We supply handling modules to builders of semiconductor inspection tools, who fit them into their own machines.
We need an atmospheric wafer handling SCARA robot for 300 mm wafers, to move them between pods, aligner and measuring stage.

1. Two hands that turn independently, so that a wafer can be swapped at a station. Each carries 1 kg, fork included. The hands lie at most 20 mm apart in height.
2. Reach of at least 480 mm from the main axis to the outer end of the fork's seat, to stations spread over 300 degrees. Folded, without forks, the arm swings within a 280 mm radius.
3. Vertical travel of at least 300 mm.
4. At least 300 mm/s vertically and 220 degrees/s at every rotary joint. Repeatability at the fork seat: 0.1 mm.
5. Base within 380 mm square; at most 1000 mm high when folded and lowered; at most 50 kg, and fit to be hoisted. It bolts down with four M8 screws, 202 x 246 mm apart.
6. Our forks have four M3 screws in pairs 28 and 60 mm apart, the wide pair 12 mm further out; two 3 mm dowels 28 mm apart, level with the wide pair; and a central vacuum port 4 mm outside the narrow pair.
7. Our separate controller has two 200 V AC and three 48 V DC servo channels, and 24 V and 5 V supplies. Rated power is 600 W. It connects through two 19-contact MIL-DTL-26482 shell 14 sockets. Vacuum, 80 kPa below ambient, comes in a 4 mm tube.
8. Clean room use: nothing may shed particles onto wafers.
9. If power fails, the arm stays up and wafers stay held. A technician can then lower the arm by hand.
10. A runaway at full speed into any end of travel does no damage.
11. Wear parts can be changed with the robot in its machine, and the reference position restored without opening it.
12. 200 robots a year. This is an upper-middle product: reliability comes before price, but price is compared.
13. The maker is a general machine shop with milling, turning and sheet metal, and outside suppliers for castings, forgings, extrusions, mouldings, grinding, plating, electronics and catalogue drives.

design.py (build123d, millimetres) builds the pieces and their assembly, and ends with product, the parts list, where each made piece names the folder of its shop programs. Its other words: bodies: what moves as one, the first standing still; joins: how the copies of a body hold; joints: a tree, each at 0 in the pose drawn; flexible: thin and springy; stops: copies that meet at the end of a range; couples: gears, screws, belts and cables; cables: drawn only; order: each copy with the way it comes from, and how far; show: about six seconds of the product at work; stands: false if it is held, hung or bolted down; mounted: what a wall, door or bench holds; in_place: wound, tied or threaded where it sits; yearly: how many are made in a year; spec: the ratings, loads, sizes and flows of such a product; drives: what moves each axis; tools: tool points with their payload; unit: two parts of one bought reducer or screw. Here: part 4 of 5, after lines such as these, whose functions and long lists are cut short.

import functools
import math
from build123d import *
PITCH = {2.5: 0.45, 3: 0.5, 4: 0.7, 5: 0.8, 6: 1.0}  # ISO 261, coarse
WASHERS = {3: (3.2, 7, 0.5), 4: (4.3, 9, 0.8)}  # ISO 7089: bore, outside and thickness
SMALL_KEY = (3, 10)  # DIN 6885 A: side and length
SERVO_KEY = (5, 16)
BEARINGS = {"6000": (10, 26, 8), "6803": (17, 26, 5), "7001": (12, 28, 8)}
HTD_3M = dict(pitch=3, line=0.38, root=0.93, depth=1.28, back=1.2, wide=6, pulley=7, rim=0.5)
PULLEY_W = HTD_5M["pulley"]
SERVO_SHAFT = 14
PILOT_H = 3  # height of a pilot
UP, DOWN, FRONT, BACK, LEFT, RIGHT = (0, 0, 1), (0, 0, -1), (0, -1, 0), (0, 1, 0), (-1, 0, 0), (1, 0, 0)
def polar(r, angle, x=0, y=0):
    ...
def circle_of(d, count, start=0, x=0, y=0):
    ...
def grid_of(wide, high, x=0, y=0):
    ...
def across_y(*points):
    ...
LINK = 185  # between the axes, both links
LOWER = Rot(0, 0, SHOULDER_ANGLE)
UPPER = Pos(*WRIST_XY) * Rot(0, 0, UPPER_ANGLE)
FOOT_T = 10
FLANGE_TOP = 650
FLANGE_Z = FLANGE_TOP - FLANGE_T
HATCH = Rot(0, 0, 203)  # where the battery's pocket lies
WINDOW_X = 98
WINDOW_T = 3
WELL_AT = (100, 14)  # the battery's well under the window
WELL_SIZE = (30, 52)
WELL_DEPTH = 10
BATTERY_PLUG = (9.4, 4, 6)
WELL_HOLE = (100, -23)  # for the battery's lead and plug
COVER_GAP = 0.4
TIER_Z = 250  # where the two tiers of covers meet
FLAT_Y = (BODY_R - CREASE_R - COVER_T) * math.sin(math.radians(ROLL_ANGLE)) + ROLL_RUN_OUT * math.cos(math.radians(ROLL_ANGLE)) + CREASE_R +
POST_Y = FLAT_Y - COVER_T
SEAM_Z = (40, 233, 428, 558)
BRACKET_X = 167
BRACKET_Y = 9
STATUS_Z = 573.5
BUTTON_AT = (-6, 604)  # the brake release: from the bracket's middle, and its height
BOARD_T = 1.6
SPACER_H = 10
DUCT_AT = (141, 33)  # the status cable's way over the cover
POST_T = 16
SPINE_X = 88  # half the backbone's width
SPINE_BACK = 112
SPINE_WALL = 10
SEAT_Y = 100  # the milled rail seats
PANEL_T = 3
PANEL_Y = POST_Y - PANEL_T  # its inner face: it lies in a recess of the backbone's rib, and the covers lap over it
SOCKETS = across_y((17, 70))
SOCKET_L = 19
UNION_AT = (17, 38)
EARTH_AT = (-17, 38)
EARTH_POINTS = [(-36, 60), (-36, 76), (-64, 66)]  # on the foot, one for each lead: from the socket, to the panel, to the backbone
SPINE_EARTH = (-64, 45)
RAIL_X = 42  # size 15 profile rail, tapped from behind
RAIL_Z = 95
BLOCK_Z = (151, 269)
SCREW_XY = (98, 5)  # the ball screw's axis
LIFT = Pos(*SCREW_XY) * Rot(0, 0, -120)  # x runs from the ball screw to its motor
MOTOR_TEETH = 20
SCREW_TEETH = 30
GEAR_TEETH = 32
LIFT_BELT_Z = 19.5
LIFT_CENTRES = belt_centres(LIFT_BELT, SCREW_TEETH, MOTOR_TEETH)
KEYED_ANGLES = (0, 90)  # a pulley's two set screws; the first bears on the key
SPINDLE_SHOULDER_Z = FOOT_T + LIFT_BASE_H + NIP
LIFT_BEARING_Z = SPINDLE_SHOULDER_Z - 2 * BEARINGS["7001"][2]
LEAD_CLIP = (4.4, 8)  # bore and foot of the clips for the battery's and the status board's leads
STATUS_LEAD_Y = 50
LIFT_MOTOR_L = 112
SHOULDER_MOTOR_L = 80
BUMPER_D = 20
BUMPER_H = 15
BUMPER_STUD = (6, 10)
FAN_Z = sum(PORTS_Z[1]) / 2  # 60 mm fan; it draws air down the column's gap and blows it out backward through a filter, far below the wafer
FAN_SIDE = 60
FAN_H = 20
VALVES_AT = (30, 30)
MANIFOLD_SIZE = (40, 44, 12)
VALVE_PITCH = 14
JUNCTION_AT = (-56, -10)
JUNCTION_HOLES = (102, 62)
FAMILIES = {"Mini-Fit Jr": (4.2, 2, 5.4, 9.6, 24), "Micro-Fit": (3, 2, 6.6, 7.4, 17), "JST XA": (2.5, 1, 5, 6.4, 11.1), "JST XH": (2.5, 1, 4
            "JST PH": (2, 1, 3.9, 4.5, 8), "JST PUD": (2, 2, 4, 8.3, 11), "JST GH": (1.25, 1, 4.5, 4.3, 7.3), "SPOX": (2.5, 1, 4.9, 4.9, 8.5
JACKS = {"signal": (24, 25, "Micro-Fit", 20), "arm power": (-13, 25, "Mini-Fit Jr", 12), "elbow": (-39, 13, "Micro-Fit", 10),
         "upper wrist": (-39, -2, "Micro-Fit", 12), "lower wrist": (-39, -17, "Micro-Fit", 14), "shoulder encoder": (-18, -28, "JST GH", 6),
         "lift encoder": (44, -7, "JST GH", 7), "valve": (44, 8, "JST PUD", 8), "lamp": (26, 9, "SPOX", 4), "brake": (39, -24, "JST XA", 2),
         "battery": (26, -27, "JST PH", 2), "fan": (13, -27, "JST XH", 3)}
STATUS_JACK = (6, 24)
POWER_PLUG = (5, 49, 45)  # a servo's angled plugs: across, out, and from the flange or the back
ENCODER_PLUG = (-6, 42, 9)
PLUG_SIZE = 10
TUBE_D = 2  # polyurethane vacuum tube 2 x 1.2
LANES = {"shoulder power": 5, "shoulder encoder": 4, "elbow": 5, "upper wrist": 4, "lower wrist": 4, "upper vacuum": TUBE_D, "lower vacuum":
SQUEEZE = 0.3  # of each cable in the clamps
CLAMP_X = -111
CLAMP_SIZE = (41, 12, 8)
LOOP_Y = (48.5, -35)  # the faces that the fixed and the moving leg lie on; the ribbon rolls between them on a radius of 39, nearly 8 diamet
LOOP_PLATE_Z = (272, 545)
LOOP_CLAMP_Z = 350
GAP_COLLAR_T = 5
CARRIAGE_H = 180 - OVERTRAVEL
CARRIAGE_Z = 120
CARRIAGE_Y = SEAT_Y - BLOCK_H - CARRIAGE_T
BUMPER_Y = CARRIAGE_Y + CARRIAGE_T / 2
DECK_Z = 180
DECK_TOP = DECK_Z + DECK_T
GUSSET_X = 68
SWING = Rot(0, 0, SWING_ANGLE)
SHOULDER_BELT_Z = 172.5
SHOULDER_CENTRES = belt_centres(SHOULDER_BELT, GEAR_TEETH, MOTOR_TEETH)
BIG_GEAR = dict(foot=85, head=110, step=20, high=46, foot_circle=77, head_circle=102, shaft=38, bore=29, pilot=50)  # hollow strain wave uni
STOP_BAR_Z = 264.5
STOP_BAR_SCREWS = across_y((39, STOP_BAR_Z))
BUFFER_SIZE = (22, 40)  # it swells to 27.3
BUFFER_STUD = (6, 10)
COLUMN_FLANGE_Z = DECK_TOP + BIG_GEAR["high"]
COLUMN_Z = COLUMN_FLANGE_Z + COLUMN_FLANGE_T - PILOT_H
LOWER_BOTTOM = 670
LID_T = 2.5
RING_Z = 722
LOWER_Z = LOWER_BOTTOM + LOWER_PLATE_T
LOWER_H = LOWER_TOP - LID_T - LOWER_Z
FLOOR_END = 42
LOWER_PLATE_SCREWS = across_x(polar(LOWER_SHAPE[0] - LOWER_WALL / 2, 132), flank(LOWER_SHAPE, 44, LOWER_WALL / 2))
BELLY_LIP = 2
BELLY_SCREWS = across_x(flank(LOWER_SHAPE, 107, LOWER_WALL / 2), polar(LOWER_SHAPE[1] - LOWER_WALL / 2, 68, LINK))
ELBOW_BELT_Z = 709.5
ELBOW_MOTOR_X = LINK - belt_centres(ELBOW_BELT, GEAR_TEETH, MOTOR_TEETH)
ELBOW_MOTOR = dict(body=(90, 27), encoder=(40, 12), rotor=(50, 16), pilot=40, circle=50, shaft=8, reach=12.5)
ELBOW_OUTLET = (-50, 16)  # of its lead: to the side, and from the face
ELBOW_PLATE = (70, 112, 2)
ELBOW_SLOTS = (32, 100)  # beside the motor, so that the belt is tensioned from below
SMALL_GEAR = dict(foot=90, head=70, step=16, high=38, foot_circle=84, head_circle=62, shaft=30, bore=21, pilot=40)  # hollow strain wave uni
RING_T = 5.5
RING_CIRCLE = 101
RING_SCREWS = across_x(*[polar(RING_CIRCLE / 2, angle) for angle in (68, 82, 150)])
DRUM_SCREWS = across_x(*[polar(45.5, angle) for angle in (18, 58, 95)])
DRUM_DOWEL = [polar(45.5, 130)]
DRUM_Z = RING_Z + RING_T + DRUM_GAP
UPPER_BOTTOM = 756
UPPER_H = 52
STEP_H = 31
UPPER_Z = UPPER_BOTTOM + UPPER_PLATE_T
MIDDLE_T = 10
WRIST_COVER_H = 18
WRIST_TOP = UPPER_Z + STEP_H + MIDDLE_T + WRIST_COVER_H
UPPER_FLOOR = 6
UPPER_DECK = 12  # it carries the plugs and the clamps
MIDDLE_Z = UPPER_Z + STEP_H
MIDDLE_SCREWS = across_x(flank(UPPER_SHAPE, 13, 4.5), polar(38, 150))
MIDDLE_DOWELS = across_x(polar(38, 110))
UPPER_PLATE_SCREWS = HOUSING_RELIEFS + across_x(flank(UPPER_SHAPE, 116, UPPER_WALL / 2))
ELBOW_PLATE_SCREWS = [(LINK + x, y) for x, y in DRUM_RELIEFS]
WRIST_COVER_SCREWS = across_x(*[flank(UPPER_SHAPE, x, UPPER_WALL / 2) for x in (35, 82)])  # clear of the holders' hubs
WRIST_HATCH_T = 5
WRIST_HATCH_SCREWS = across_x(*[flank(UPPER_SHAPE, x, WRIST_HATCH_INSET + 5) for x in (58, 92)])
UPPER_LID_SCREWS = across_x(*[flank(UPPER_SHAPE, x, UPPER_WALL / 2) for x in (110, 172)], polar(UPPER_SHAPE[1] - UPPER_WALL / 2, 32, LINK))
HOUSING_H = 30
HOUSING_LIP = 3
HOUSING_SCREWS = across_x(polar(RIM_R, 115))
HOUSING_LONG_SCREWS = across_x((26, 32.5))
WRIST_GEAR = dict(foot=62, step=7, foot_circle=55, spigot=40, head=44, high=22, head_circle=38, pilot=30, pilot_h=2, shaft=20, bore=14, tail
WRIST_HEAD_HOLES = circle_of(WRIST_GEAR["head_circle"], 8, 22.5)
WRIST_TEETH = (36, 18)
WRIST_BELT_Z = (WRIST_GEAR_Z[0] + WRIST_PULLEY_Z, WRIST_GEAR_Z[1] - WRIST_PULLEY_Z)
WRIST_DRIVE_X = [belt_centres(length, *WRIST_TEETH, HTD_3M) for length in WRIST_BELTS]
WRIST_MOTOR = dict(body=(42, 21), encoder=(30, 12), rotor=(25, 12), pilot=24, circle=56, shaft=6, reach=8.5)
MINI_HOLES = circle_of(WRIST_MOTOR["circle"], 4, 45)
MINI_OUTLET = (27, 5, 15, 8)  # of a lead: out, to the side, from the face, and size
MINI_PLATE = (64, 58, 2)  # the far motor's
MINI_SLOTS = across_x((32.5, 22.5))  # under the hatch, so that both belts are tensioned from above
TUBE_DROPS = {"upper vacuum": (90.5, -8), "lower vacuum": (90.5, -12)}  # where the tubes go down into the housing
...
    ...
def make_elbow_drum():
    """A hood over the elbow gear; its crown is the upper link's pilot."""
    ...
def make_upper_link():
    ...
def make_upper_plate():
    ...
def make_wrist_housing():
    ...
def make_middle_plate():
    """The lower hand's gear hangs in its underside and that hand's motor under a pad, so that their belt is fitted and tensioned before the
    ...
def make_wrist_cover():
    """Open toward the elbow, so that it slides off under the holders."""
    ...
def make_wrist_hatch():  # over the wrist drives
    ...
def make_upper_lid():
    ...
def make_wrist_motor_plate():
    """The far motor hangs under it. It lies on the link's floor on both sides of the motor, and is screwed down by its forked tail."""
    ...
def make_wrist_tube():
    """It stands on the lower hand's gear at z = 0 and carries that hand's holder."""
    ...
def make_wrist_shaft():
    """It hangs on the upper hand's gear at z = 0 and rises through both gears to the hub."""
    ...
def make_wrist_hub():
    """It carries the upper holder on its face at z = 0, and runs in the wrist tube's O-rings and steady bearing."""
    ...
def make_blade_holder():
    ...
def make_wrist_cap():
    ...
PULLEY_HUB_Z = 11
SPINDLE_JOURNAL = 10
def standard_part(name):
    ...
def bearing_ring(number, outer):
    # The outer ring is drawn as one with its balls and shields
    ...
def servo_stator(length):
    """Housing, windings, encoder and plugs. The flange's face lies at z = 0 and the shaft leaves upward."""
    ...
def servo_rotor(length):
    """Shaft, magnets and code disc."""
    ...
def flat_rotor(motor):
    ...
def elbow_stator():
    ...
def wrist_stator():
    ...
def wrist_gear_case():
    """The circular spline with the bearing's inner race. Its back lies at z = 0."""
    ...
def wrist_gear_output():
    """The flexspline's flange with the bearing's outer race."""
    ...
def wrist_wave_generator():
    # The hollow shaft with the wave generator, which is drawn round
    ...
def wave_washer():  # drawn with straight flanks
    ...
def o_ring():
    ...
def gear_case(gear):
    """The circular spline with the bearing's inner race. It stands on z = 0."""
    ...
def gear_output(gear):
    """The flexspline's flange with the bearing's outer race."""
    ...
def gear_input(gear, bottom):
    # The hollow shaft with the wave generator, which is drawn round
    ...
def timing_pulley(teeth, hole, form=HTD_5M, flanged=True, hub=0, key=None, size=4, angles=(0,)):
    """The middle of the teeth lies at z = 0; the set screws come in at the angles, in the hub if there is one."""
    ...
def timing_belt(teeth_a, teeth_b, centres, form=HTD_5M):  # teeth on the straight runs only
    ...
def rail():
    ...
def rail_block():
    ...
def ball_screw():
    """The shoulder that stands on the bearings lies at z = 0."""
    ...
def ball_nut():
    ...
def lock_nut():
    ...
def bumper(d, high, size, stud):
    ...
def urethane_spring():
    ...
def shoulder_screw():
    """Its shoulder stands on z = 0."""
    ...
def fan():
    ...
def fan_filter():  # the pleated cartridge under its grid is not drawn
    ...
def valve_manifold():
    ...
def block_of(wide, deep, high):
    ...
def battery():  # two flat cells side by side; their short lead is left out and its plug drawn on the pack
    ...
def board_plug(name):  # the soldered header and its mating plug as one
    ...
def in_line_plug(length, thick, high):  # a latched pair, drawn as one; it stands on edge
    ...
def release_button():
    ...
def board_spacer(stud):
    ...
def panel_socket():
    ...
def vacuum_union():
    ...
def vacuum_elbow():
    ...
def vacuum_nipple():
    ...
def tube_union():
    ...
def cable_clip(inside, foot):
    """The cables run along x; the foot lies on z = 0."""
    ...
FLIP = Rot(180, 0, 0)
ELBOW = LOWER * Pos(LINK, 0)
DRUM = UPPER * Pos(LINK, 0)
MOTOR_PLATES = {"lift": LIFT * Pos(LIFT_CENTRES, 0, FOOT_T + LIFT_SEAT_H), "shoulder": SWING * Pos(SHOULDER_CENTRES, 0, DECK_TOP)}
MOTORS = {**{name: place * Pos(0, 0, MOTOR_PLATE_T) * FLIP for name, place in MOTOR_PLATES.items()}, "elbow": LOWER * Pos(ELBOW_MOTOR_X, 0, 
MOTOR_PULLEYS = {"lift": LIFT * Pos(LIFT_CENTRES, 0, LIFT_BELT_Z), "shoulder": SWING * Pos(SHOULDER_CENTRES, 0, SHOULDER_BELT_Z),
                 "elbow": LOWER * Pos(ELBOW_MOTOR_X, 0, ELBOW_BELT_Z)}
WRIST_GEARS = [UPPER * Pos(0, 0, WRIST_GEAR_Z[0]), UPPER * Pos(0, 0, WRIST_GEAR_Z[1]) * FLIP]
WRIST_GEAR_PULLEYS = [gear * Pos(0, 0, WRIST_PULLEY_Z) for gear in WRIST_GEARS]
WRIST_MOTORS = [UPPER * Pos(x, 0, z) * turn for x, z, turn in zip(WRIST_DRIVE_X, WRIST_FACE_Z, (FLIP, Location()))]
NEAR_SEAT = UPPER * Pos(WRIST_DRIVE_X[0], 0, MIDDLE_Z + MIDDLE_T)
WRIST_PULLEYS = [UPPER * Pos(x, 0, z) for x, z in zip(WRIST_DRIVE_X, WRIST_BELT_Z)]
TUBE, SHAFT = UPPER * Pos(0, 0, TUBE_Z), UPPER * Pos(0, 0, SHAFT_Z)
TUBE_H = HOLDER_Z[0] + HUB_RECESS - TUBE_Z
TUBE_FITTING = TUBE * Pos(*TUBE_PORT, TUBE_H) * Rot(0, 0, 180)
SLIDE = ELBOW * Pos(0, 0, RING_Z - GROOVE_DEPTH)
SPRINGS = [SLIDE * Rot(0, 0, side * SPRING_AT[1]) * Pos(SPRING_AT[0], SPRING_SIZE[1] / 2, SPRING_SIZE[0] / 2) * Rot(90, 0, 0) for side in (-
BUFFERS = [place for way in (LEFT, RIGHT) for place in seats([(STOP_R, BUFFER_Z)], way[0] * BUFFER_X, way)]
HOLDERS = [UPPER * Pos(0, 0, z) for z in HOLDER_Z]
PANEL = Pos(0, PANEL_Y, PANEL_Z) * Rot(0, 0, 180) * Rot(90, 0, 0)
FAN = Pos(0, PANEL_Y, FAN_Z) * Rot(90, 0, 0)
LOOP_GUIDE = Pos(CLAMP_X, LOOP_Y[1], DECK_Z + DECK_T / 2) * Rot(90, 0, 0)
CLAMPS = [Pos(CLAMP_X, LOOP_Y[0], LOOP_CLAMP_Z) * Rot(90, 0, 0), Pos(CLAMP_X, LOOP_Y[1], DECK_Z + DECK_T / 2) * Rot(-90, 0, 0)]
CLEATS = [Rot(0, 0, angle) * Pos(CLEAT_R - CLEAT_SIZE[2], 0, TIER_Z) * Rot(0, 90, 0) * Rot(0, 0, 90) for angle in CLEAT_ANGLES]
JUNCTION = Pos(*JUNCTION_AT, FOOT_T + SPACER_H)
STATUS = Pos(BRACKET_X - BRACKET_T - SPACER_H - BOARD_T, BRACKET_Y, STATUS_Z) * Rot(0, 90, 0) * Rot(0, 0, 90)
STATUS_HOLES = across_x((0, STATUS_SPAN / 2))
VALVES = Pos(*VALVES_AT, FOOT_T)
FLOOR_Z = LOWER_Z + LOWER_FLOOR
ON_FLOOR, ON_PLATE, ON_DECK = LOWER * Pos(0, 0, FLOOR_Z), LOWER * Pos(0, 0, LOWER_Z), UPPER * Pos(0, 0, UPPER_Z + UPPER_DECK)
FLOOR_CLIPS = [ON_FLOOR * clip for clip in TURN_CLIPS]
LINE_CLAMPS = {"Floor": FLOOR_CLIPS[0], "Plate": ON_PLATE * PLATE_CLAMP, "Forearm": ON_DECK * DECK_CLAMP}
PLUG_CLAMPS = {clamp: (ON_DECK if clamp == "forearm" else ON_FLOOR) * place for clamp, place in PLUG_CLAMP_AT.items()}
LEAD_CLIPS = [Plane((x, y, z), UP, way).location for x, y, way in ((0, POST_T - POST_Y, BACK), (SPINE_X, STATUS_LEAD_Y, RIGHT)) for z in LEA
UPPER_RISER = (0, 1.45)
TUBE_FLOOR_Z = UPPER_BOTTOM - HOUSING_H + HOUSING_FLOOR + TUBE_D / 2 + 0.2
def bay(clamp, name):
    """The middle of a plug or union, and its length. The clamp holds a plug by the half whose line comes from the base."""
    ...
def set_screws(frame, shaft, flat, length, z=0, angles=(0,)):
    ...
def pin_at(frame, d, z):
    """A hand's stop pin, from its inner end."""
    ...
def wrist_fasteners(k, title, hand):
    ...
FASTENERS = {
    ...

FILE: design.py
    "Lower plate screw": ("ISO10642 M3x12", "lower link", on(LOWER, LOWER_PLATE_SCREWS, LOWER_BOTTOM, DOWN)),
    "Belly screw": ("ISO4762 M3x14", "lower link", on(LOWER, BELLY_SCREWS, LOWER_BOTTOM - BELLY_LIP, DOWN)),
    "Floor clip screw": ("ISO4762 M3x6", "lower link", on(FLOOR_CLIPS[1], [(0, -CLIP_FOOT)], 2)),
    **{f"{title} clamp screw": ("ISO4762 M3x12", "upper link" if title == "Forearm" else "lower link", on(clamp, LINE_CLAMP_HOLES, LINE_CLAMP[2]))
       for title, clamp in LINE_CLAMPS.items()},
    **{f"{clamp.capitalize()} bridge screw": (f"ISO4762 M3x{length}", body, on(PLUG_CLAMPS[clamp], PLUG_CLAMP_HOLES[clamp], PLUG_CLAMP_H[clamp]))
       for clamp, length, body in (("wrist", 30, "lower link"), ("elbow", 25, "lower link"), ("forearm", 25, "upper link"))},
    "Elbow gear screw": ("ISO4762 M3x22", "lower link", on(ELBOW, circle_of(SMALL_GEAR["foot_circle"], 8, 22.5), RING_Z + SMALL_GEAR["step"])),
    "Ring screw": ("ISO10642 M3x12", "lower link", on(ELBOW, RING_SCREWS, RING_Z + RING_T)),
    "Elbow motor screw": ("ISO7380 M4x8", "lower link", on(MOTORS["elbow"], circle_of(ELBOW_MOTOR["circle"], 4), ELBOW_PLATE[2])),
    "Elbow plate washer": ("ISO7089 M4", "lower link", on(MOTORS["elbow"], grid_of(*ELBOW_SLOTS), 0, DOWN)),
    "Elbow plate screw": ("ISO4762 M4x12", "lower link", on(MOTORS["elbow"], grid_of(*ELBOW_SLOTS), -WASHERS[4][2], DOWN)),
    "Elbow set screw": ("ISO4026 M4x8", "elbow rotor", set_screws(MOTOR_PULLEYS["elbow"], ELBOW_MOTOR["shaft"], SHAFT_FLAT, 8)),
    "Elbow pulley screw": ("ISO4762 M3x16", "elbow input", on(ELBOW, shaft_holes(SMALL_GEAR), ELBOW_BELT_Z - PULLEY_W / 2, DOWN)),
    "Drum stop pin": ("ISO8734 8x28", "upper link", on(DRUM, [(-RING_CIRCLE / 2, 0)], UPPER_BOTTOM, DOWN)),
    "Drum dowel": ("ISO2338 4x16", "upper link", on(DRUM, DRUM_DOWEL, UPPER_BOTTOM - 6)),
    "Drum screw": ("ISO4762 M4x20", "upper link", on(DRUM, DRUM_SCREWS, UPPER_Z + UPPER_FLOOR)),
    "Elbow output screw": ("ISO4762 M3x14", "upper link", on(DRUM, circle_of(SMALL_GEAR["head_circle"], 8, 22.5), UPPER_Z + UPPER_FLOOR + 1)),
    "Upper plate screw": ("ISO4762 M3x10", "upper link", on(UPPER, UPPER_PLATE_SCREWS + ELBOW_PLATE_SCREWS, UPPER_BOTTOM, DOWN)),
    "Housing screw": ("ISO4762 M3x14", "upper link", on(UPPER, HOUSING_SCREWS, UPPER_BOTTOM - HOUSING_LIP, DOWN)),
    "Housing long screw": ("ISO10642 M3x40", "upper link", on(UPPER, HOUSING_LONG_SCREWS, UPPER_BOTTOM - HOUSING_H, DOWN)),
    "Wrist cover screw": ("ISO4762 M3x30", "upper link", on(UPPER, WRIST_COVER_SCREWS, WRIST_TOP - 3.5)),
    "Wrist hatch screw": ("ISO10642 M3x10", "upper link", on(UPPER, WRIST_HATCH_SCREWS, WRIST_TOP)),
    "Upper lid screw": ("ISO10642 M3x8", "upper link", on(UPPER, UPPER_LID_SCREWS, UPPER_Z + UPPER_H + LID_T)),
    "Middle dowel": ("ISO2338 3x10", "upper link", on(UPPER, MIDDLE_DOWELS, MIDDLE_Z - 6)),
    "Middle screw": ("ISO4762 M3x12", "upper link", on(UPPER, MIDDLE_SCREWS, MIDDLE_Z + MIDDLE_T - 3.5)),
    **wrist_fasteners(0, "Near", "lower"),
    "Near motor washer": ("ISO7089 M3", "upper link", on(NEAR_SEAT, MINI_HOLES, 0)),
    "Near motor screw": ("ISO4762 M3x18", "upper link", on(NEAR_SEAT, MINI_HOLES, WASHERS[3][2])),
    **wrist_fasteners(1, "Far", "upper"),
    "Far motor screw": ("ISO7380 M3x6", "upper link", on(WRIST_MOTORS[1], MINI_HOLES, MINI_PLATE[2])),
    "Far plate screw": ("ISO4762 M3x6", "upper link", on(WRIST_MOTORS[1], MINI_SLOTS, MINI_PLATE[2])),
    "Tube screw": ("ISO4762 M3x20", "lower hand", on(TUBE, WRIST_HEAD_HOLES, TUBE_H - 3.5)),
    "Tube stop pin": ("ISO8734 4x10", "lower hand", pin_at(TUBE, WRIST_GEAR["head"], (TUBE_H - HUB_T[0]) / 2)),
    "Tube plug": ("ISO4026 M3x3", "lower hand", [UPPER * radial(HUB_D / 2 - 0.3, [0], SWIVEL_Z)[0]]),  # with sealant
    "Shaft screw": ("ISO10642 M3x12", "upper hand", on(SHAFT, WRIST_HEAD_HOLES, -SHAFT_FLANGE[1], DOWN)),
    "Shaft stop pin": ("ISO8734 4x10", "upper hand", pin_at(SHAFT, SHAFT_FLANGE[0], -SHAFT_FLANGE[1] / 2)),
    "Hub key": ("DIN6885 3x3x10", "upper hand", [UPPER * key_seat(HUB_KEY_R, HUB_KEY_Z)]),
    "Hub nut": ("ISO4035 M8x0.75", "upper hand", on(HOLDERS[1], [(0, 0)], HUB_RECESS)),
    "Lower holder dowel": ("ISO2338 3x10", "lower hand", on(HOLDERS[0], [polar(HUB_CIRCLE / 2, 90)], HUB_RECESS - 6.5)),
    "Upper holder dowel": ("ISO2338 3x10", "upper hand", on(HOLDERS[1], [polar(HUB_CIRCLE / 2, 90)], HUB_RECESS - 6.5)),
    "Lower holder screw": ("ISO10642 M4x12", "lower hand", on(HOLDERS[0], circle_of(HUB_CIRCLE, 4, 45), HOLDER_T)),
    "Upper holder screw": ("ISO10642 M4x12", "upper hand", on(HOLDERS[1], circle_of(HUB_CIRCLE, 4, 45), HOLDER_T)),
    "Wrist cap screw": ("ISO4762 M3x12", "upper hand", on(HOLDERS[1], WRIST_CAP_SCREWS, HOLDER_T + WRIST_CAP_LIP)),
}


def fitted(name):
    standard, _, places = FASTENERS[name]
    return [place * standard_part(standard) for place in places]


def plugged(name):
    return JUNCTION * Pos(*JACKS[name][:2], BOARD_T) * board_plug(name)


def linked(clamp, name):
    high = bay_height(clamp, name)
    return bay(clamp, name)[0] * Pos(0, 0, -high / 2) * in_line_plug(*(MOTOR_PLUG if clamp == "forearm" else LINK_PLUG), high)


if __name__ == "__main__":
    upper_cover, seam_link, cleat, clamp, gusset, motor_plate, holder = (make_upper_cover(), make_seam_link(), make_tier_cleat(), make_cable_clamp(),
            make_gusset(), make_motor_plate(), make_blade_holder())
    guide_rail, guide_block, socket, elbow_fitting, union = rail(), rail_block(), panel_socket(), vacuum_elbow(), tube_union()
    pad, buffer, spring, bar_screw = bumper(BUMPER_D, BUMPER_H, *BUMPER_STUD), bumper(*BUFFER_SIZE, *BUFFER_STUD), urethane_spring(), shoulder_screw()
    spacer, stud_spacer, line_clamp, lead_clip = board_spacer(0), board_spacer(5), make_line_clamp(), cable_clip(*LEAD_CLIP)
    valve, sensor, seal = block_of(10, 18, 26), block_of(10, 12, 18), o_ring()
    motor_pulley = timing_pulley(MOTOR_TEETH, SERVO_SHAFT, hub=PULLEY_HUB_Z, key=SERVO_KEY, angles=KEYED_ANGLES)
    spindle_pulley = timing_pulley(SCREW_TEETH, SPINDLE_JOURNAL, flanged=False, key=SMALL_KEY, angles=KEYED_ANGLES)
    input_pulley = timing_pulley(WRIST_TEETH[0], WRIST_GEAR["shaft"], HTD_3M, flanged=False, size=3, angles=KEYED_ANGLES)
    small_pulley = timing_pulley(WRIST_TEETH[1], WRIST_MOTOR["shaft"], HTD_3M, size=3)
    mini_stator, mini_rotor = wrist_stator(), flat_rotor(WRIST_MOTOR)
    mini_case, mini_output, mini_input = wrist_gear_case(), wrist_gear_output(), wrist_wave_generator()
    assembly = Compound(children=[
        Location() * make_foot(),  # Foot-1
        Pos(0, 0, FOOT_T) * make_backbone(),  # Backbone-1
        Pos(0, POST_T / 2 - POST_Y, FOOT_T) * make_cover_post(),  # Cover post-1
        Pos(0, 0, FLANGE_Z) * make_top_flange(),  # Top flange-1
        Pos(0, 0, FLANGE_Z - GAP_COLLAR_T) * make_gap_ring(),  # Gap ring-1
        HATCH * Pos(WINDOW_X, 0, FLANGE_TOP - WINDOW_T) * make_battery_window(),  # Battery window-1
        HATCH * Pos(*WELL_AT, FLANGE_TOP - WELL_DEPTH) * battery(),  # Battery-1
        Pos(0, 0, FOOT_T) * make_right_cover(),  # Right cover-1
        Pos(0, 0, FOOT_T) * make_left_cover(),  # Left cover-1
        *[Pos(0, 0, TIER_Z + COVER_GAP) * Rot(0, 0, angle) * upper_cover for angle in (0, 180)],  # Upper cover
        *[Pos(0, -FLAT_Y, z) * Rot(90, 0, 0) * seam_link for z in SEAM_Z],  # Seam link
        *[place * cleat for place in CLEATS],  # Tier cleat
        PANEL * make_connector_panel(),  # Connector panel-1
        seats(SOCKETS, POST_Y, BACK)[0] * socket,  # Motor socket-1
        seats(SOCKETS, POST_Y, BACK)[1] * socket,  # Signal socket-1
        seats([UNION_AT], POST_Y, BACK)[0] * vacuum_union(),  # Vacuum union-1
        Pos(BRACKET_X, BRACKET_Y, FLANGE_Z) * make_board_bracket(),  # Board bracket-1
        STATUS * make_status_board(),  # Status board-1
        STATUS * Pos(*STATUS_JACK, BOARD_T) * block_of(11, 7, 6),  # Status plug-1
        STATUS * Pos(BUTTON_AT[0], BUTTON_AT[1] - STATUS_Z, BOARD_T) * release_button(),  # Release button-1
        *[place * spacer for place in on(STATUS, STATUS_HOLES, BOARD_T + SPACER_H, DOWN)],  # Status spacer
        JUNCTION * make_junction_board(),  # Junction board-1
        *[place * stud_spacer for place in on(JUNCTION, grid_of(*JUNCTION_HOLES), -SPACER_H)],  # Junction spacer
        plugged("signal"),  # Signal plug-1
        plugged("arm power"),  # Arm power plug-1
        plugged("elbow"),  # Elbow plug-1
        plugged("upper wrist"),  # Upper wrist plug-1
        plugged("lower wrist"),  # Lower wrist plug-1
        plugged("shoulder encoder"),  # Shoulder encoder plug-1
        plugged("lift encoder"),  # Lift encoder plug-1
        plugged("valve"),  # Valve plug-1
        plugged("lamp"),  # Lamp plug-1
        plugged("brake"),  # Brake plug-1
        plugged("battery"),  # Battery plug-1
        plugged("fan"),  # Fan plug-1
        FAN * fan(),  # Fan-1
        FAN * Pos(0, 0, -PANEL_T) * FLIP * fan_filter(),  # Fan filter-1
        VALVES * valve_manifold(),  # Valve manifold-1
        *[place * valve for place in [VALVES * Pos(x, y, MANIFOLD_SIZE[2]) for x, y in across_y((VALVE_PITCH / 2, 12))]],  # Vacuum valve
        *[place * sensor for place in [VALVES * Pos(x, y, MANIFOLD_SIZE[2]) for x, y in across_y((VALVE_PITCH / 2, -5))]],  # Vacuum sensor
        Pos(-SPINE_X, LOOP_Y[0], LOOP_PLATE_Z[0]) * make_loop_plate(),  # Loop plate-1
        LOOP_GUIDE * make_loop_guide(),  # Loop guide-1
        *[place * clamp for place in CLAMPS],  # Cable clamp
        *[place * lead_clip for place in LEAD_CLIPS],  # Lead clip
        *[Pos(x, y, RAIL_Z) * guide_rail for x, y in across_y((RAIL_X, SEAT_Y))],  # Rail
        *[Pos(x, SEAT_Y, z) * guide_block for x, z in across_y(*[(RAIL_X, z) for z in BLOCK_Z])],  # Rail block
        Pos(0, BUMPER_Y, FOOT_T) * make_stop_post(),  # Stop post-1
        LIFT * Pos(0, 0, FOOT_T) * make_lift_base(),  # Lift base-1
        LIFT * Pos(0, 0, SPINDLE_SHOULDER_Z) * make_bearing_cap(),  # Bearing cap-1
        *[LIFT * Pos(0, 0, LIFT_BEARING_Z + k * BEARINGS["7001"][2]) * bearing_ring("7001", True) for k in (0, 1)],  # Thrust outer ring
        *[LIFT * Pos(0, 0, LIFT_BEARING_Z + k * BEARINGS["7001"][2]) * bearing_ring("7001", False) for k in (0, 1)],  # Thrust inner ring
        LIFT * Pos(0, 0, FLANGE_Z) * bearing_ring("6000", True),  # Top outer ring-1
        LIFT * Pos(0, 0, FLANGE_Z) * bearing_ring("6000", False),  # Top inner ring-1
        LIFT * Pos(0, 0, SPINDLE_SHOULDER_Z) * ball_screw(),  # Ball screw-1
        Pos(*SCREW_XY, DECK_Z) * ball_nut(),  # Ball nut-1
        LIFT * Pos(0, 0, LIFT_BEARING_Z) * lock_nut(),  # Lock nut-1
        LIFT * Pos(0, 0, LIFT_BELT_Z) * spindle_pulley,  # Spindle pulley-1
        LIFT * Pos(0, 0, LIFT_BELT_Z) * timing_belt(SCREW_TEETH, MOTOR_TEETH, LIFT_CENTRES),  # Lift belt-1
        *[place * motor_plate for place in MOTOR_PLATES.values()],  # Motor plate
        MOTORS["lift"] * servo_stator(LIFT_MOTOR_L),  # Lift stator-1
        MOTORS["lift"] * servo_rotor(LIFT_MOTOR_L),  # Lift rotor-1
        *[MOTOR_PULLEYS[name] * motor_pulley for name in ("lift", "shoulder")],  # Motor pulley
        Pos(0, CARRIAGE_Y, CARRIAGE_Z) * make_carriage_plate(),  # Carriage plate-1
        Pos(0, 0, DECK_Z) * make_deck(),  # Deck-1
        Pos(0, CARRIAGE_Y, STOP_BAR_Z) * make_stop_bar(),  # Stop bar-1
        *[place * bar_screw for place in seats(STOP_BAR_SCREWS, CARRIAGE_Y, FRONT)],  # Stop bar screw
        *[place * buffer for place in BUFFERS],  # Stop buffer
        *[Pos(x, y, DECK_TOP) * Rot(0, 0, -90) * Rot(90, 0, 0) * gusset for x, y in across_y((GUSSET_X, CARRIAGE_Y))],  # Gusset
        *[place * pad for place in seats([(0, BUMPER_Y)], CARRIAGE_Z, DOWN) + seats([(0, BUMPER_Y)], CARRIAGE_Z + CARRIAGE_H)],  # Bumper
        Pos(0, 0, DECK_TOP) * gear_case(BIG_GEAR),  # Shoulder gear case-1
        LOWER * Pos(0, 0, DECK_TOP) * gear_output(BIG_GEAR),  # Shoulder gear output-1
        Pos(0, 0, DECK_TOP) * gear_input(BIG_GEAR, SHOULDER_BELT_Z + PULLEY_W / 2 - DECK_TOP),  # Shoulder wave generator-1
        Pos(0, 0, SHOULDER_BELT_Z) * make_shoulder_pulley(),  # Shoulder pulley-1
        SWING * Pos(0, 0, SHOULDER_BELT_Z) * timing_belt(GEAR_TEETH, MOTOR_TEETH, SHOULDER_CENTRES),  # Shoulder belt-1
        MOTORS["shoulder"] * servo_stator(SHOULDER_MOTOR_L),  # Shoulder stator-1
        MOTORS["shoulder"] * servo_rotor(SHOULDER_MOTOR_L),  # Shoulder rotor-1
        LOWER * Pos(0, 0, COLUMN_FLANGE_Z + PILOT_H) * make_shoulder_guide(),  # Shoulder guide-1
        LOWER * Pos(0, 0, COLUMN_FLANGE_Z) * make_column_flange(),  # Column flange-1
        LOWER * Pos(0, 0, COLUMN_Z) * make_column(),  # Column-1
        LOWER * Pos(0, 0, LOWER_Z) * make_lower_link(),  # Lower link-1
        LOWER * Pos(0, 0, LOWER_Z + LOWER_H) * make_lower_lid(),  # Lower lid-1
        LOWER * Pos(0, 0, LOWER_BOTTOM) * make_lower_plate(),  # Lower plate-1
        LOWER * Pos(0, 0, LOWER_BOTTOM) * make_belly_cover(),  # Belly cover-1
        *[place * Rot(0, 0, -90) * line_clamp for place in LINE_CLAMPS.values()],  # Line clamp
        FLOOR_CLIPS[1] * cable_clip(LANES["elbow"] - SQUEEZE, CLIP_FOOT),  # Elbow clip-1
        PLUG_CLAMPS["wrist"] * make_wrist_plug_clamp(),  # Wrist plug clamp-1
        PLUG_CLAMPS["elbow"] * make_elbow_plug_clamp(),  # Elbow plug clamp-1
        PLUG_CLAMPS["forearm"] * make_forearm_plug_clamp(),  # Forearm plug clamp-1
        linked("elbow", "elbow"),  # Elbow link plug-1
        linked("wrist", "upper wrist"),  # Upper wrist link plug-1
        linked("wrist", "lower wrist"),  # Lower wrist link plug-1
        linked("forearm", "upper wrist"),  # Upper wrist motor plug-1
        linked("forearm", "lower wrist"),  # Lower wrist motor plug-1
        MOTORS["elbow"] * make_elbow_motor_plate(),  # Elbow motor plate-1
        MOTORS["elbow"] * elbow_stator(),  # Elbow stator-1
        MOTORS["elbow"] * flat_rotor(ELBOW_MOTOR),  # Elbow rotor-1
        MOTOR_PULLEYS["elbow"] * timing_pulley(MOTOR_TEETH, ELBOW_MOTOR["shaft"]),  # Elbow motor pulley-1
        ELBOW * Pos(0, 0, ELBOW_BELT_Z) * Rot(0, 0, 180) * timing_belt(GEAR_TEETH, MOTOR_TEETH, LINK - ELBOW_MOTOR_X),  # Elbow belt-1
        ELBOW * Pos(0, 0, ELBOW_BELT_Z) * make_elbow_pulley(),  # Elbow pulley-1
        ELBOW * Pos(0, 0, RING_Z) * gear_case(SMALL_GEAR),  # Elbow gear case-1
        DRUM * Pos(0, 0, RING_Z) * gear_output(SMALL_GEAR),  # Elbow gear output-1
        ELBOW * Pos(0, 0, RING_Z) * gear_input(SMALL_GEAR, ELBOW_BELT_Z + PULLEY_W / 2 - RING_Z),  # Elbow wave generator-1
        ELBOW * Pos(0, 0, RING_Z) * make_elbow_ring(),  # Elbow ring-1
        SLIDE * make_stop_slide(),  # Stop slide-1
        *[place * spring for place in SPRINGS],  # Stop spring
        DRUM * Pos(0, 0, DRUM_Z) * make_elbow_drum(),  # Elbow drum-1
        DRUM * Pos(0, 0, UPPER_Z + PILOT_H) * make_elbow_guide(),  # Elbow guide-1
        UPPER * Pos(0, 0, UPPER_Z) * make_upper_link(),  # Upper link-1
        UPPER * Pos(0, 0, UPPER_BOTTOM) * make_upper_plate(),  # Upper plate-1
        UPPER * Pos(0, 0, UPPER_BOTTOM - HOUSING_H) * make_wrist_housing(),  # Wrist housing-1
        UPPER * Pos(0, 0, UPPER_Z + STEP_H) * make_middle_plate(),  # Middle plate-1
        UPPER * Pos(0, 0, WRIST_TOP - WRIST_COVER_H) * make_wrist_cover(),  # Wrist cover-1
        UPPER * Pos(0, 0, WRIST_TOP - WRIST_HATCH_T) * make_wrist_hatch(),  # Wrist hatch-1
        UPPER * Pos(0, 0, UPPER_Z + UPPER_H) * make_upper_lid(),  # Upper lid-1
        *[place * mini_stator for place in WRIST_MOTORS],  # Wrist stator
        *[place * mini_rotor for place in WRIST_MOTORS],  # Wrist rotor
        WRIST_MOTORS[1] * make_wrist_motor_plate(),  # Wrist motor plate-1
        *[place * mini_case for place in WRIST_GEARS],  # Wrist gear case
        *[place * mini_output for place in WRIST_GEARS],  # Wrist gear output
        *[place * mini_input for place in WRIST_GEARS],  # Wrist wave generator
        *[place * input_pulley for place in WRIST_GEAR_PULLEYS],  # Wrist gear pulley
        *[place * small_pulley for place in WRIST_PULLEYS],  # Wrist pulley
        UPPER * Pos(0, 0, WRIST_BELT_Z[0]) * timing_belt(*WRIST_TEETH, WRIST_DRIVE_X[0], HTD_3M),  # Short wrist belt-1
        UPPER * Pos(0, 0, WRIST_BELT_Z[1]) * timing_belt(*WRIST_TEETH, WRIST_DRIVE_X[1], HTD_3M),  # Long wrist belt-1
        TUBE * make_wrist_tube(),  # Wrist tube-1
        *[UPPER * Pos(0, 0, SWIVEL_Z + side * SWIVEL_PITCH) * seal for side in (-1, 1)],  # Swivel seal
        UPPER * Pos(0, 0, STEADY_Z - WAVE_WASHER[3]) * wave_washer(),  # Wave washer-1
        UPPER * Pos(0, 0, STEADY_Z) * bearing_ring("6803", True),  # Shaft outer ring-1
        UPPER * Pos(0, 0, STEADY_Z) * bearing_ring("6803", False),  # Shaft inner ring-1
        SHAFT * make_wrist_shaft(),  # Wrist shaft-1

        HOLDERS[1] * Pos(0, 0, HUB_RECESS) * make_wrist_hub(),  # Wrist hub-1
        HOLDERS[1] * Pos(*HUB_PORT, HUB_RECESS) * vacuum_nipple(),  # Vacuum nipple-1
        *[place * holder for place in HOLDERS],  # Blade holder
        *[place * elbow_fitting for place in (*[holder_at * Pos(PORT_X, 0, HOLDER_T - FITTING_DEPTH) for holder_at in HOLDERS], TUBE_FITTING)],  # Vacuum elbow
        *[bay(clamp, name)[0] * Rot(0, 90, 0) * union for clamp in ("forearm", "wrist") for name in ARM_LINES[2:]],  # Tube union
        HOLDERS[1] * Pos(0, 0, HOLDER_T) * make_wrist_cap(),  # Wrist cap-1
        *fitted("Foot dowel"),  # Foot dowel
        *fitted("Flange dowel"),  # Flange dowel
        *fitted("Foot screw"),  # Foot screw
        *fitted("Post screw"),  # Post screw
        *fitted("Flange screw"),  # Flange screw
        *fitted("Post head screw"),  # Post head screw
        *fitted("Rail screw"),  # Rail screw
        *fitted("Lift base screw"),  # Lift base screw
        *fitted("Lift base dowel"),  # Lift base dowel
        *fitted("Lead clip screw"),  # Lead clip screw
        *fitted("Bearing cap screw"),  # Bearing cap screw
        *fitted("Lift motor screw"),  # Lift motor screw
        *fitted("Lift plate washer"),  # Lift plate washer
        *fitted("Lift plate screw"),  # Lift plate screw
        *fitted("Lift key"),  # Lift key
        *fitted("Lift set screw"),  # Lift set screw
        *fitted("Spindle key"),  # Spindle key
        *fitted("Spindle set screw"),  # Spindle set screw
        *fitted("Fan screw"),  # Fan screw
        *fitted("Fan nut"),  # Fan nut
        *fitted("Manifold screw"),  # Manifold screw
        *fitted("Junction board screw"),  # Junction board screw
        *fitted("Frame earth washer"),  # Frame earth washer
        *fitted("Frame earth screw"),  # Frame earth screw
        *fitted("Loop plate screw"),  # Loop plate screw
        *fitted("Fixed clamp screw"),  # Fixed clamp screw
        *fitted("Gap ring screw"),  # Gap ring screw
        *fitted("Window screw"),  # Window screw
        *fitted("Front cover screw"),  # Front cover screw
        *fitted("Back cover screw"),  # Back cover screw
        *fitted("Right cleat screw"),  # Right cleat screw
        *fitted("Left cleat screw"),  # Left cleat screw
        *fitted("Tier screw"),  # Tier screw
        *fitted("Panel screw"),  # Panel screw
        *fitted("Lap screw"),  # Lap screw
        *fitted("Socket screw"),  # Socket screw
        *fitted("Panel earth screw"),  # Panel earth screw
        *fitted("Panel earth washer"),  # Panel earth washer
        *fitted("Earth nut"),  # Earth nut
        *fitted("Union nut"),  # Union nut
        *fitted("Status spacer screw"),  # Status spacer screw
        *fitted("Bracket screw"),  # Bracket screw
        *fitted("Status board screw"),  # Status board screw
        *fitted("Block screw"),  # Block screw
        *fitted("Deck dowel"),  # Deck dowel
        *fitted("Deck screw"),  # Deck screw
        *fitted("Gusset back screw"),  # Gusset back screw
        *fitted("Gusset foot screw"),  # Gusset foot screw
        *fitted("Nut screw"),  # Nut screw
        *fitted("Moving clamp screw"),  # Moving clamp screw
        *fitted("Shoulder gear screw"),  # Shoulder gear screw
        *fitted("Shoulder motor screw"),  # Shoulder motor screw
        *fitted("Shoulder plate washer"),  # Shoulder plate washer
        *fitted("Shoulder plate screw"),  # Shoulder plate screw
        *fitted("Shoulder key"),  # Shoulder key
        *fitted("Shoulder set screw"),  # Shoulder set screw
        *fitted("Shoulder pulley screw"),  # Shoulder pulley screw
        *fitted("Shoulder stop pin"),  # Shoulder stop pin
        *fitted("Column flange screw"),  # Column flange screw
        *fitted("Column dowel"),  # Column dowel
        *fitted("Column foot screw"),  # Column foot screw
        *fitted("Column head screw"),  # Column head screw
        *fitted("Lower lid screw"),  # Lower lid screw
        *fitted("Lower plate screw"),  # Lower plate screw
        *fitted("Belly screw"),  # Belly screw
        *fitted("Floor clamp screw"),  # Floor clamp screw
        *fitted("Plate clamp screw"),  # Plate clamp screw
        *fitted("Wrist bridge screw"),  # Wrist bridge screw
        *fitted("Elbow bridge screw"),  # Elbow bridge screw
        *fitted("Floor clip screw"),  # Floor clip screw
        *fitted("Elbow gear screw"),  # Elbow gear screw
        *fitted("Ring screw"),  # Ring screw
        *fitted("Elbow motor screw"),  # Elbow motor screw
        *fitted("Elbow plate washer"),  # Elbow plate washer
        *fitted("Elbow plate screw"),  # Elbow plate screw
        *fitted("Elbow set screw"),  # Elbow set screw
        *fitted("Elbow pulley screw"),  # Elbow pulley screw
        *fitted("Drum stop pin"),  # Drum stop pin
        *fitted("Drum dowel"),  # Drum dowel
        *fitted("Drum screw"),  # Drum screw
        *fitted("Elbow output screw"),  # Elbow output screw
        *fitted("Upper plate screw"),  # Upper plate screw
        *fitted("Housing screw"),  # Housing screw
        *fitted("Housing long screw"),  # Housing long screw
        *fitted("Wrist cover screw"),  # Wrist cover screw
        *fitted("Wrist hatch screw"),  # Wrist hatch screw
        *fitted("Upper lid screw"),  # Upper lid screw
        *fitted("Forearm clamp screw"),  # Forearm clamp screw
        *fitted("Forearm bridge screw"),  # Forearm bridge screw
        *fitted("Middle dowel"),  # Middle dowel
        *fitted("Middle screw"),  # Middle screw
        *fitted("Near gear screw"),  # Near gear screw
        *fitted("Near gear set screw"),  # Near gear set screw
        *fitted("Near motor screw"),  # Near motor screw
        *fitted("Near motor washer"),  # Near motor washer
        *fitted("Near set screw"),  # Near set screw
        *fitted("Far gear screw"),  # Far gear screw
        *fitted("Far gear set screw"),  # Far gear set screw
        *fitted("Far motor screw"),  # Far motor screw
        *fitted("Far plate screw"),  # Far plate screw
        *fitted("Far set screw"),  # Far set screw
        *fitted("Tube screw"),  # Tube screw
        *fitted("Tube stop pin"),  # Tube stop pin
        *fitted("Tube plug"),  # Tube plug
        *fitted("Shaft screw"),  # Shaft screw
        *fitted("Shaft stop pin"),  # Shaft stop pin
        *fitted("Hub key"),  # Hub key
        *fitted("Hub nut"),  # Hub nut
        *fitted("Lower holder dowel"),  # Lower holder dowel
        *fitted("Upper holder dowel"),  # Upper holder dowel
        *fitted("Lower holder screw"),  # Lower holder screw
        *fitted("Upper holder screw"),  # Upper holder screw
        *fitted("Wrist cap screw"),  # Wrist cap screw
    ])


# ---------------------------------------------------------------- the product's lists
def made(name, material="aluminium 6061-T6", finish="anodised aluminium"):
    return {name: {"folder": name.lower().replace(" ", "_"), "material": material, "finish": finish}}


def bought(what, finish, material, threads={}, **grams):
    """One bought part or unit; each keyword is one of its pieces, with its mass."""
    pieces = {name.replace("_", " "): {"bought": what, "finish": finish, "material": material, "grams": mass} for name, mass in grams.items()}
    for name, listed in threads.items():
        pieces[name]["threads"] = listed
    return pieces


def thread(places, size, depth, male=False, pitch=None):
    return [{"male": male, "d": size, "pitch": pitch or PITCH[size], "from": tuple(place.position), "to": tuple((place * Pos(0, 0, -depth)).position)}
            for place in places]


def copies(*names):
    return [f"{name}-{k + 1}" for name in names for k in range(len(FASTENERS[name][2]))]


def some(name, *numbers):
    return [f"{name}-{k}" for k in numbers]


def riding(body):
    return copies(*[name for name, (_, carrier, _) in FASTENERS.items() if carrier == body])


def put(way, travel, *names):
    return {"put": list(names), "from": way, "travel": travel}


def drive_in(*names):
    """Steps that bring each set of fasteners in along its own axes."""
    steps = []
    for name in names:
        ways = {}
        for copy, place in zip(copies(name), FASTENERS[name][2]):
            ways.setdefault(tuple(round(v, 6) for v in place.z_axis.direction), []).append(copy)
        steps += [put(way, 32, *listed) for way, listed in ways.items()]
    return steps


def wind(belt):  # an endless belt is hooked over the motor's pulley and slid onto the free, flangeless end of the other with the drive slid in
    return {"put": [belt], "in_place": "wound"}


def group(name, first, *steps):
    return {"group": name, "steps": [{"put": first}, *steps]}


def motor_group(name, plate, pulley, way):
    title = name.capitalize()
    key = drive_in(f"{title} key") if f"{title} key" in FASTENERS else []
    return group(f"{name} motor", [plate], put(way, 40, f"{title} stator-1", f"{title} rotor-1"), *drive_in(f"{title} motor screw"), *key,
                 put(tuple(-v for v in way), 30, pulley), *drive_in(f"{title} set screw"))


def clamp_in(title):
    """Plugs and unions are joined, laid in and clamped."""
    clamp = f"{title} plug clamp-1"
    return [put(UP, 45, *CLAMPED[clamp]), put(UP, 45, clamp), *drive_in(f"{title} bridge screw")]


def wrist_gear_group(k, title):
    return group(f"wrist gear {k}", [f"Wrist gear case-{k}", f"Wrist gear output-{k}", f"Wrist wave generator-{k}"],
                 put((DOWN, UP)[k - 1], 20, f"Wrist gear pulley-{k}"), *drive_in(f"{title} gear set screw"))


def fastener(name, standard):
    if standard.startswith("ISO8734"):
        d, length = map(int, standard.split()[1].split("x"))
        return {"bought": f"hardened dowel pin ISO 8734 {d} x {length}", "finish": "steel", "material": "bearing steel 100Cr6",
                "grams": round(0.0062 * d * d * length, 1)}
    if standard.startswith("DIN6885"):
        side, _, length = map(int, standard.split()[1].split("x"))
        return {"bought": f"parallel key DIN 6885 A {side} x {side} x {length}", "finish": "steel", "material": "steel C45",
                "grams": round(0.0074 * side * side * length, 1)}
    if standard.startswith("DIN6797"):
        return {"bought": "toothed lock washer DIN 6797 A 4.3", "finish": "stainless steel", "material": "stainless steel", "grams": 0.1}
    return {"bought": standard, "finish": "blackened steel" if name in HIGH_TENSILE else "stainless steel"}


def hinge(name, parent, child, place, **more):
    return {"name": name, "type": "hinge", "on": parent, "moves": child, "at": tuple(place.position), "axis": UP, **more}


# ---------------------------------------------------------------- cables
# The controller stands in a cabinet of its own. Its two-channel stop loop cuts both motor rails and the brake output.
#   200 V AC, 1.6 A each (4.8 A peak): lift and shoulder amplifiers > motor socket > "lift power", "shoulder power" (0.5 mm2, with earth)
#   48 V DC, 3.7 A (limited to 7 A) and twice 1.4 A (limited to 2 A): elbow and wrist amplifiers > motor socket > "arm power" > junction board > "elbow", "lower wrist", "upper wrist"
#     The elbow's 250 deg/s through 50 x 32/20 is 3330 rpm and 40 V of back EMF; a wrist's 300 deg/s through 50 x 36/18 is 5000 rpm.
#   24 V DC, 0.3 A: the brake output > motor socket > "arm power" > junction board > "brake"; the controller reads the coil's voltage back
#   24 V DC, 0.3 A behind a 0.5 A fuse: a service line, live only while the cabinet's key switch has the drives off > motor socket > "arm power" > a relay that
#     the release button pulls in through "status" > "brake"; the arm then sinks, braked by its shorted motor
#   24 V DC, 0.2 A behind a 1 A fuse: signal socket > "signals" > junction board > "fan" 0.08 A, "valves" (two valve outputs of 0.04 A, two vacuum sensor inputs),
#     and the lamps of the status board
#   5 V DC, 0.5 A: five absolute encoders, each with its own serial pair > "signals" > junction board > "lift encoder", "shoulder encoder" and the three arm cables
#   3.6 V DC, 0.2 mA: "battery" keeps the encoders' turn counts
#   earth: motor socket > "earth" > foot > "panel earth" > connector panel, and foot > "frame earth" > backbone, each end on a screw and a toothed washer of its own.
#     Backbone, post and loop plate have a conductive finish, the foot's and the flange's seats on them are masked, and each cover has two or more screws in
#     backbone and post; the ring lugs are not drawn
#   vacuum, 60 to 80 kPa under ambient: union > "vacuum supply" > a valve of 0.4 bore and then a sensor for each hand > its tube > the port in its blade seat.
#     The valve throttles more than the tube, so an empty fork reads about 22 kPa at any supply and a held wafer 60 or more; the sensors switch at 40.
#     The valves stay open without power.
# Where the lines twist in a joint they are loose cores in a braid: along the whole column, and through the elbow, where the service loop winds up as well.
# The wrists' four lines are laid into the lower link before its plate is closed, and are plugged to the column's under its lid. Their other ends are fed up through
# the elbow guide, one plug at a time. The upper link is wired and piped on the bench up to the plugs and unions under its own lid, which is all that is open when
# the links are joined; the holders go on last. Each line is drawn as one round cable
BEND = 3.4  # radius, in diameters
SOCKET_END = POST_Y - SOCKET_L
LOOP_CREST = 372  # height of the rolling loop's centre; it has slack for the whole stroke
UPPER_CREST = 788  # height of the service loop in the upper link
SERVICE_R = 41
COLUMN_WAYS = {"elbow": (7.6, 124), "upper wrist": (2.8, 131), "lower wrist": (-1.5, 137), "upper vacuum": (-5.3, 143), "lower vacuum": (-8.6, 148)}  # x in the shoulder guide, lowest z under it
SPREAD = 1.1  # the lines lie this much further apart where they are loose
CHANNEL_Z = HOLDER_T - CHANNEL_DEPTH + TUBE_D / 2 + 0.1
LEAD_HEIGHT = LEAD_CLIP[0] / 2 + 1


def cable(d, finish, *stretches):
    """Each stretch is a body and the corners of the cable's way on it, or its tangents; between two stretches the cable is free to roll or twist."""
    through = []
    for body, *points in stretches:
        if isinstance(points[0], Axis):
            through += [(body, tangent.position, tangent.direction) for tangent in points]
            continue
        points = [Vector(point) for point in points]
        ways = [(b - a).normalized() for a, b in zip(points, points[1:])]
        through.append((body, points[0], ways[0]))
        for corner, before, after in zip(points[1:], ways, ways[1:]):
            lead = BEND * d * math.tan(math.radians(before.get_angle(after)) / 2)
            through += [(body, corner - before * lead, before), (body, corner + after * lead, after)]
        through.append((body, points[-1], ways[-1]))
    return {"d": d, "finish": finish, "through": [(body, tuple(point), tuple(way)) for body, point, way in through]}


def via(frame, *points):
    return [(frame * Pos(*point)).position for point in points]


def jack(name, rise, aside=0):
    """Straight up from a plug of the junction board to the height rise."""
    x, y = JUNCTION_AT[0] + JACKS[name][0] + aside, JUNCTION_AT[1] + JACKS[name][1]
    return [(x, y, FOOT_T + SPACER_H + BOARD_T + FAMILIES[JACKS[name][2]][-1]), (x, y, rise)]


def socket_lead(number, x, z, y):
    return [(SOCKETS[number][0] + x, level, SOCKETS[number][1] + z) for level in (SOCKET_END, y)]


def servo_lead(name, plug, length):
    """Along the motor into one of its angled plugs."""
    z = -plug[2] if plug is POWER_PLUG else plug[2] - (LIFT_MOTOR_L if name == "lift" else SHOULDER_MOTOR_L)
    return via(MOTORS[name], (*plug[:2], z + PLUG_SIZE / 2 + length), (*plug[:2], z + PLUG_SIZE / 2))


def valve_port(side, rise):
    return [(VALVES_AT[0] + side * VALVE_PITCH / 2, VALVES_AT[1] - 17, z) for z in (FOOT_T + MANIFOLD_SIZE[2] + 8, rise)]


def arc(frame, r, start, end, count):
    """Tangents along an arc about a frame's z axis."""
    angles = [start + (end - start) * k / count for k in range(count + 1)]
    return [Axis((*polar(r, angle), 0), (*polar(math.copysign(1, end - start), angle + 90), 0)).located(frame) for angle in angles]


def leg(name, side, *levels):
    """Places on the fixed (0) or the moving (1) leg of the rolling loop."""
    return [(CLAMP_X + lane_x(name), LOOP_Y[side] + (side - 0.5) * (LANES[name] - SQUEEZE), z) for z in levels]


def fixed_leg(name, start):
    return leg(name, 0, start, LOOP_CLAMP_Z + CLAMP_SIZE[1])


def crest(name):
    (x, back, _), (_, front, _) = leg(name, 0, 0) + leg(name, 1, 0)
    return "frame", *arc(Plane((x, (back + front) / 2, LOOP_CREST), BACK, RIGHT).location, (back - front) / 2, 0, 180, 4)


def moving_leg(name, end):
    return leg(name, 1, CARRIAGE_Z + CARRIAGE_H, end)


def to_column(name):
    x, dip = COLUMN_WAYS[name]
    return crest(name), ("carriage", *moving_leg(name, dip), (x, 0, dip), (x, 0, SHOULDER_BELT_Z - PULLEY_W))


def turn_in_link(number, riser, aside, z):
    """Out of the column, through the clamp on the left (0) or the clip on the right (1), and round toward the elbow."""
    hand, frame = 1 - 2 * number, FLOOR_CLIPS[number] * Pos(-TURN_CLIP_R, 0, z)
    return (("lower link", *via(frame, (riser, aside, LOWER_BOTTOM - FLOOR_Z), (riser, aside, 0), (TURN_CLIP_R, aside, 0))),
            ("lower link", *arc(frame * Pos(TURN_START, -hand * TURN_R), TURN_R + hand * aside, 90 * hand, (90 - TURN_ANGLE) * hand, 3)))


def lane(name):
    """Where an arm's line lies in a clamp: to the left, and up."""
    return -lane_x(name, ARM_LINES), (LANES[name] - SQUEEZE) / 2


def in_lane(frame, name, *along):
    return via(frame, *[(x, *lane(name)) for x in along])


def in_bay(clamp, name, end, length=1):
    """Away from a plug or union along its axis: toward the elbow (1) or the other way."""
    middle, size = bay(clamp, name)
    return via(middle, *[(end * (size / 2 + x), 0, 0) for x in (0, length)])


def swerve(body, place, along):
    """The middle of an S bend from a place to a parallel straight, which is given by two places."""
    chord, way = (along[0] - place).normalized(), (along[1] - along[0]).normalized()
    return (body, Axis((place + along[0]) / 2, chord * 2 * chord.dot(way) - way)), (body, *along)


def from_base(name, *start):
    """From the frame, round the rolling loop and up the column, to the line's plug or union in the lower link."""
    aside, z = lane(name)
    rise, turn = turn_in_link(0, 9.5 - 0.6 * aside, aside, z)
    return ("frame", *start), *to_column(name), rise, turn, *swerve("lower link", turn[-1].position, in_bay("wrist", name, -1, 0.2)[::-1])


def over_elbow(name):
    """On from there past the elbow motor, up the elbow guide and round the service loop, to its plug or union in the upper link."""
    (aside, z), half, start = lane(name), LINE_CLAMP[1] / 2, BEND * max(LANES[line] for line in ARM_LINES) + 1
    top, y, curl = DRUM * Pos(0, 0, UPPER_CREST), SPREAD * aside, (SERVICE_R ** 2 - start ** 2) / (2 * SERVICE_R)
    meet, held = math.degrees(math.atan2(curl, -start)), in_lane(LINE_CLAMPS["Forearm"], name, half, -half)
    return (("lower link", *in_bay("wrist", name, 1, FLOOR_END if "vacuum" in name else 1)), ("lower link", *in_lane(ON_PLATE * WALL_RUN, name, -10, 28)),
            ("lower link", *in_lane(LINE_CLAMPS["Plate"], name, -half, half)),
            ("lower link", *via(ON_PLATE * PLATE_RUN, (-start, y, z), (0, y, z), (0, y, ELBOW_BELT_Z - PULLEY_W - LOWER_Z))),
            ("upper link", *via(top, (0, y, UPPER_Z - UPPER_CREST), (0, y, 0), (0.5 - start, y, 0))),
            ("upper link", *arc(top * Pos(-start, curl), curl - y, 270, meet, 3)[:-1], *arc(top, SERVICE_R - y, meet, -90, 5)),
            ("upper link", *held), *swerve("upper link", held[-1], in_bay("forearm", name, 1, 0.2)[::-1]))


def vacuum_line(hand, side, start, riser):
    """From a valve up to the foot of the wrist shaft, in three lengths. The last drops into the wrist housing and runs along its floor, under the far motor."""
    name = f"{hand} vacuum"
    drop, level = TUBE_DROPS[name], UPPER_Z + UPPER_DECK + UNION[0] / 2
    return (*from_base(name, *valve_port(side, start), (-84, 24 - 2 * side, start), *fixed_leg(name, start)), *over_elbow(name),
            ("upper link", *in_bay("forearm", name, -1, 4), *via(UPPER, (*drop, level), (*drop, TUBE_FLOOR_Z), (*riser, TUBE_FLOOR_Z), (*riser, SHAFT_Z))))


def wrist_line(hand, number, start):
    """From the junction board to the plug in the lower link, from there to the plug in the upper link, and the motor's own lead."""
    name, (out, aside, back, size) = f"{hand} wrist", MINI_OUTLET
    outlet = via(WRIST_MOTORS[number], (out, aside, size / 2 - back))[0]
    plug = in_bay("forearm", name, -1)[0]
    return [cable(4, BLACK, *from_base(name, *jack(name, 58), *fixed_leg(name, start))), cable(4, BLACK, *over_elbow(name)),
            cable(4, BLACK, ("upper link", plug, (outlet.X, outlet.Y, plug.Z), outlet))]


def to_port(holder, *points):
    """Along a holder's groove, where the tube is bedded in silicone."""
    return via(holder, *points, (PORT_X - 4, 0, CHANNEL_Z))


BLACK, GREY, ORANGE, TUBING, EARTH = "black rubber", "grey rubber", "orange rubber", "#4a7fd0 plastic", "#7fae2e plastic"
TWIN = (("red rubber", -1.1), (BLACK, 1.1))
CABLES = [
    cable(7, GREY, ("frame", *socket_lead(1, 0, 0, 44), *jack("signal", SOCKETS[1][1])[::-1])),  # signals
    cable(6, ORANGE, ("frame", *socket_lead(0, -1, -4, 96), *jack("arm power", 66)[::-1])),  # arm power
    cable(5, ORANGE, ("frame", *socket_lead(0, 3, 4, 104), (-18, 66, 76), (-8, 30, 56), *servo_lead("lift", POWER_PLUG, 28))),  # lift power
    cable(5, ORANGE, ("frame", *socket_lead(0, -4, 3, 100), (-64, 20, 73), *fixed_leg("shoulder power", 73)), crest("shoulder power"),
          ("carriage", *moving_leg("shoulder power", 172), (-125, -30, 140), *servo_lead("shoulder", POWER_PLUG, 101))),  # shoulder power
    cable(4, GREY, ("frame", *jack("lift encoder", 80), *servo_lead("lift", ENCODER_PLUG, 22))),  # lift encoder
    cable(4, GREY, ("frame", *jack("shoulder encoder", 50), (-118, -34, 70), *fixed_leg("shoulder encoder", 112)), crest("shoulder encoder"),
          ("carriage", *moving_leg("shoulder encoder", 176), (-120, -37, 156), (-107, -63, 156), (-104, -51, 208), *servo_lead("shoulder", ENCODER_PLUG, 32))),  # shoulder encoder
    cable(3, BLACK, ("frame", *jack("brake", 70), *via(MOTORS["lift"], *[(POWER_PLUG[0], POWER_PLUG[1] + y, -POWER_PLUG[2]) for y in (19, 4)]))),  # brake
    *[cable(1.5, colour, ("frame", *jack("fan", 40 + x, x), (-40 + x, 40, 48), *[(-27 + x, PANEL_Y - FAN_H + 1, z) for z in (48, FAN_Z - FAN_SIDE / 2)]))  # fan
      for colour, x in TWIN],
    *[cable(2, BLACK, ("frame", *jack("valve", top, aside), *via(VALVES, (x, y, top - FOOT_T), (x, y, MANIFOLD_SIZE[2] + high))))  # valves
      for x, y, high, top, aside in ((-VALVE_PITCH / 2, 12, 26, 65, -3.6), (VALVE_PITCH / 2, 12, 26, 62, -1.2), (-VALVE_PITCH / 2, -5, 18, 50, 1.2),
                                     (VALVE_PITCH / 2, -5, 18, 47, 3.6))],
    *[cable(1.5, colour, ("frame", *jack("battery", 56, x), *[(x, POST_T - POST_Y + LEAD_HEIGHT, z) for z in (56, 626 + x)],  # battery
                          *via(HATCH * Pos(WELL_HOLE[0] - x, 0), (0, WELL_HOLE[1], 626 + x), (0, WELL_HOLE[1], 644),
                               (0, WELL_AT[1] - WELL_SIZE[1] / 2 - BATTERY_PLUG[1], 644)))) for colour, x in TWIN],
    *[cable(2, colour, ("frame", *jack("lamp", 84 + y, -y), (30, 0, 84 + y),  # status
                        *[(SPINE_X + LEAD_HEIGHT, *point) for point in ((28, 84 + y), (STATUS_LEAD_Y - y, 84 + y), (STATUS_LEAD_Y - y, 622 - y))],
                        *via(Pos(DUCT_AT[0], DUCT_AT[1] - y), (-10, 0, 622 - y), (-10, 0, 642), (10, 0, 642), (10, 0, 632), (16, 0, 622 + y)),
                        *via(STATUS * Pos(STATUS_JACK[0] - y, STATUS_JACK[1], BOARD_T + 3), (0, 9, 0), (0, 3.5, 0)))) for colour, y in TWIN],
    cable(2.5, EARTH, ("frame", *socket_lead(0, 5, -3, 112), (-12, 92, 45), (*EARTH_POINTS[0], 30), (*EARTH_POINTS[0], FOOT_T + 2.7))),  # earth
    cable(2.5, EARTH, ("frame", (EARTH_AT[0], PANEL_Y - 5, EARTH_AT[1]), (EARTH_AT[0], 104, EARTH_AT[1]),
                       *[(EARTH_POINTS[1][0], EARTH_POINTS[1][1] + y, FOOT_T + 1.4) for y in (14, 4)])),  # panel earth
    cable(2.5, EARTH, ("frame", (*EARTH_POINTS[2], FOOT_T + 2.7), (*EARTH_POINTS[2], SPINE_EARTH[1]),
                       (SPINE_EARTH[0], SPINE_BACK - SPINE_WALL - 2.7, SPINE_EARTH[1]))),  # frame earth
    cable(4, TUBING, ("frame", (UNION_AT[0], PANEL_Y - 7, UNION_AT[1]), (UNION_AT[0], 98, UNION_AT[1]), *via(VALVES, (0, 40, 6), (0, MANIFOLD_SIZE[1] / 2, 6)))),  # vacuum supply
    cable(5, BLACK, ("frame", *jack("elbow", 58), *fixed_leg("elbow", 100)), *to_column("elbow"), *turn_in_link(1, 9, 0, (LANES["elbow"] - SQUEEZE) / 2 + 1),
          ("lower link", *in_bay("elbow", "elbow", -1)[::-1])),  # elbow
    cable(5, BLACK, ("lower link", *in_bay("elbow", "elbow", 1, 20)),
          ("lower link", *via(MOTORS["elbow"], *[(-x, ELBOW_OUTLET[0], -ELBOW_OUTLET[1]) for x in (PLUG_SIZE, PLUG_SIZE / 2)]))),
    *wrist_line("upper", 1, 112),
    *wrist_line("lower", 0, 124),
    cable(TUBE_D, TUBING, *vacuum_line("upper", -1, 92, UPPER_RISER),
          ("upper hand", *to_port(HOLDERS[1], (*UPPER_RISER, -30), (*UPPER_RISER, 15.5), (11, 1, 15.5), (21, 0, CHANNEL_Z)))),  # upper vacuum
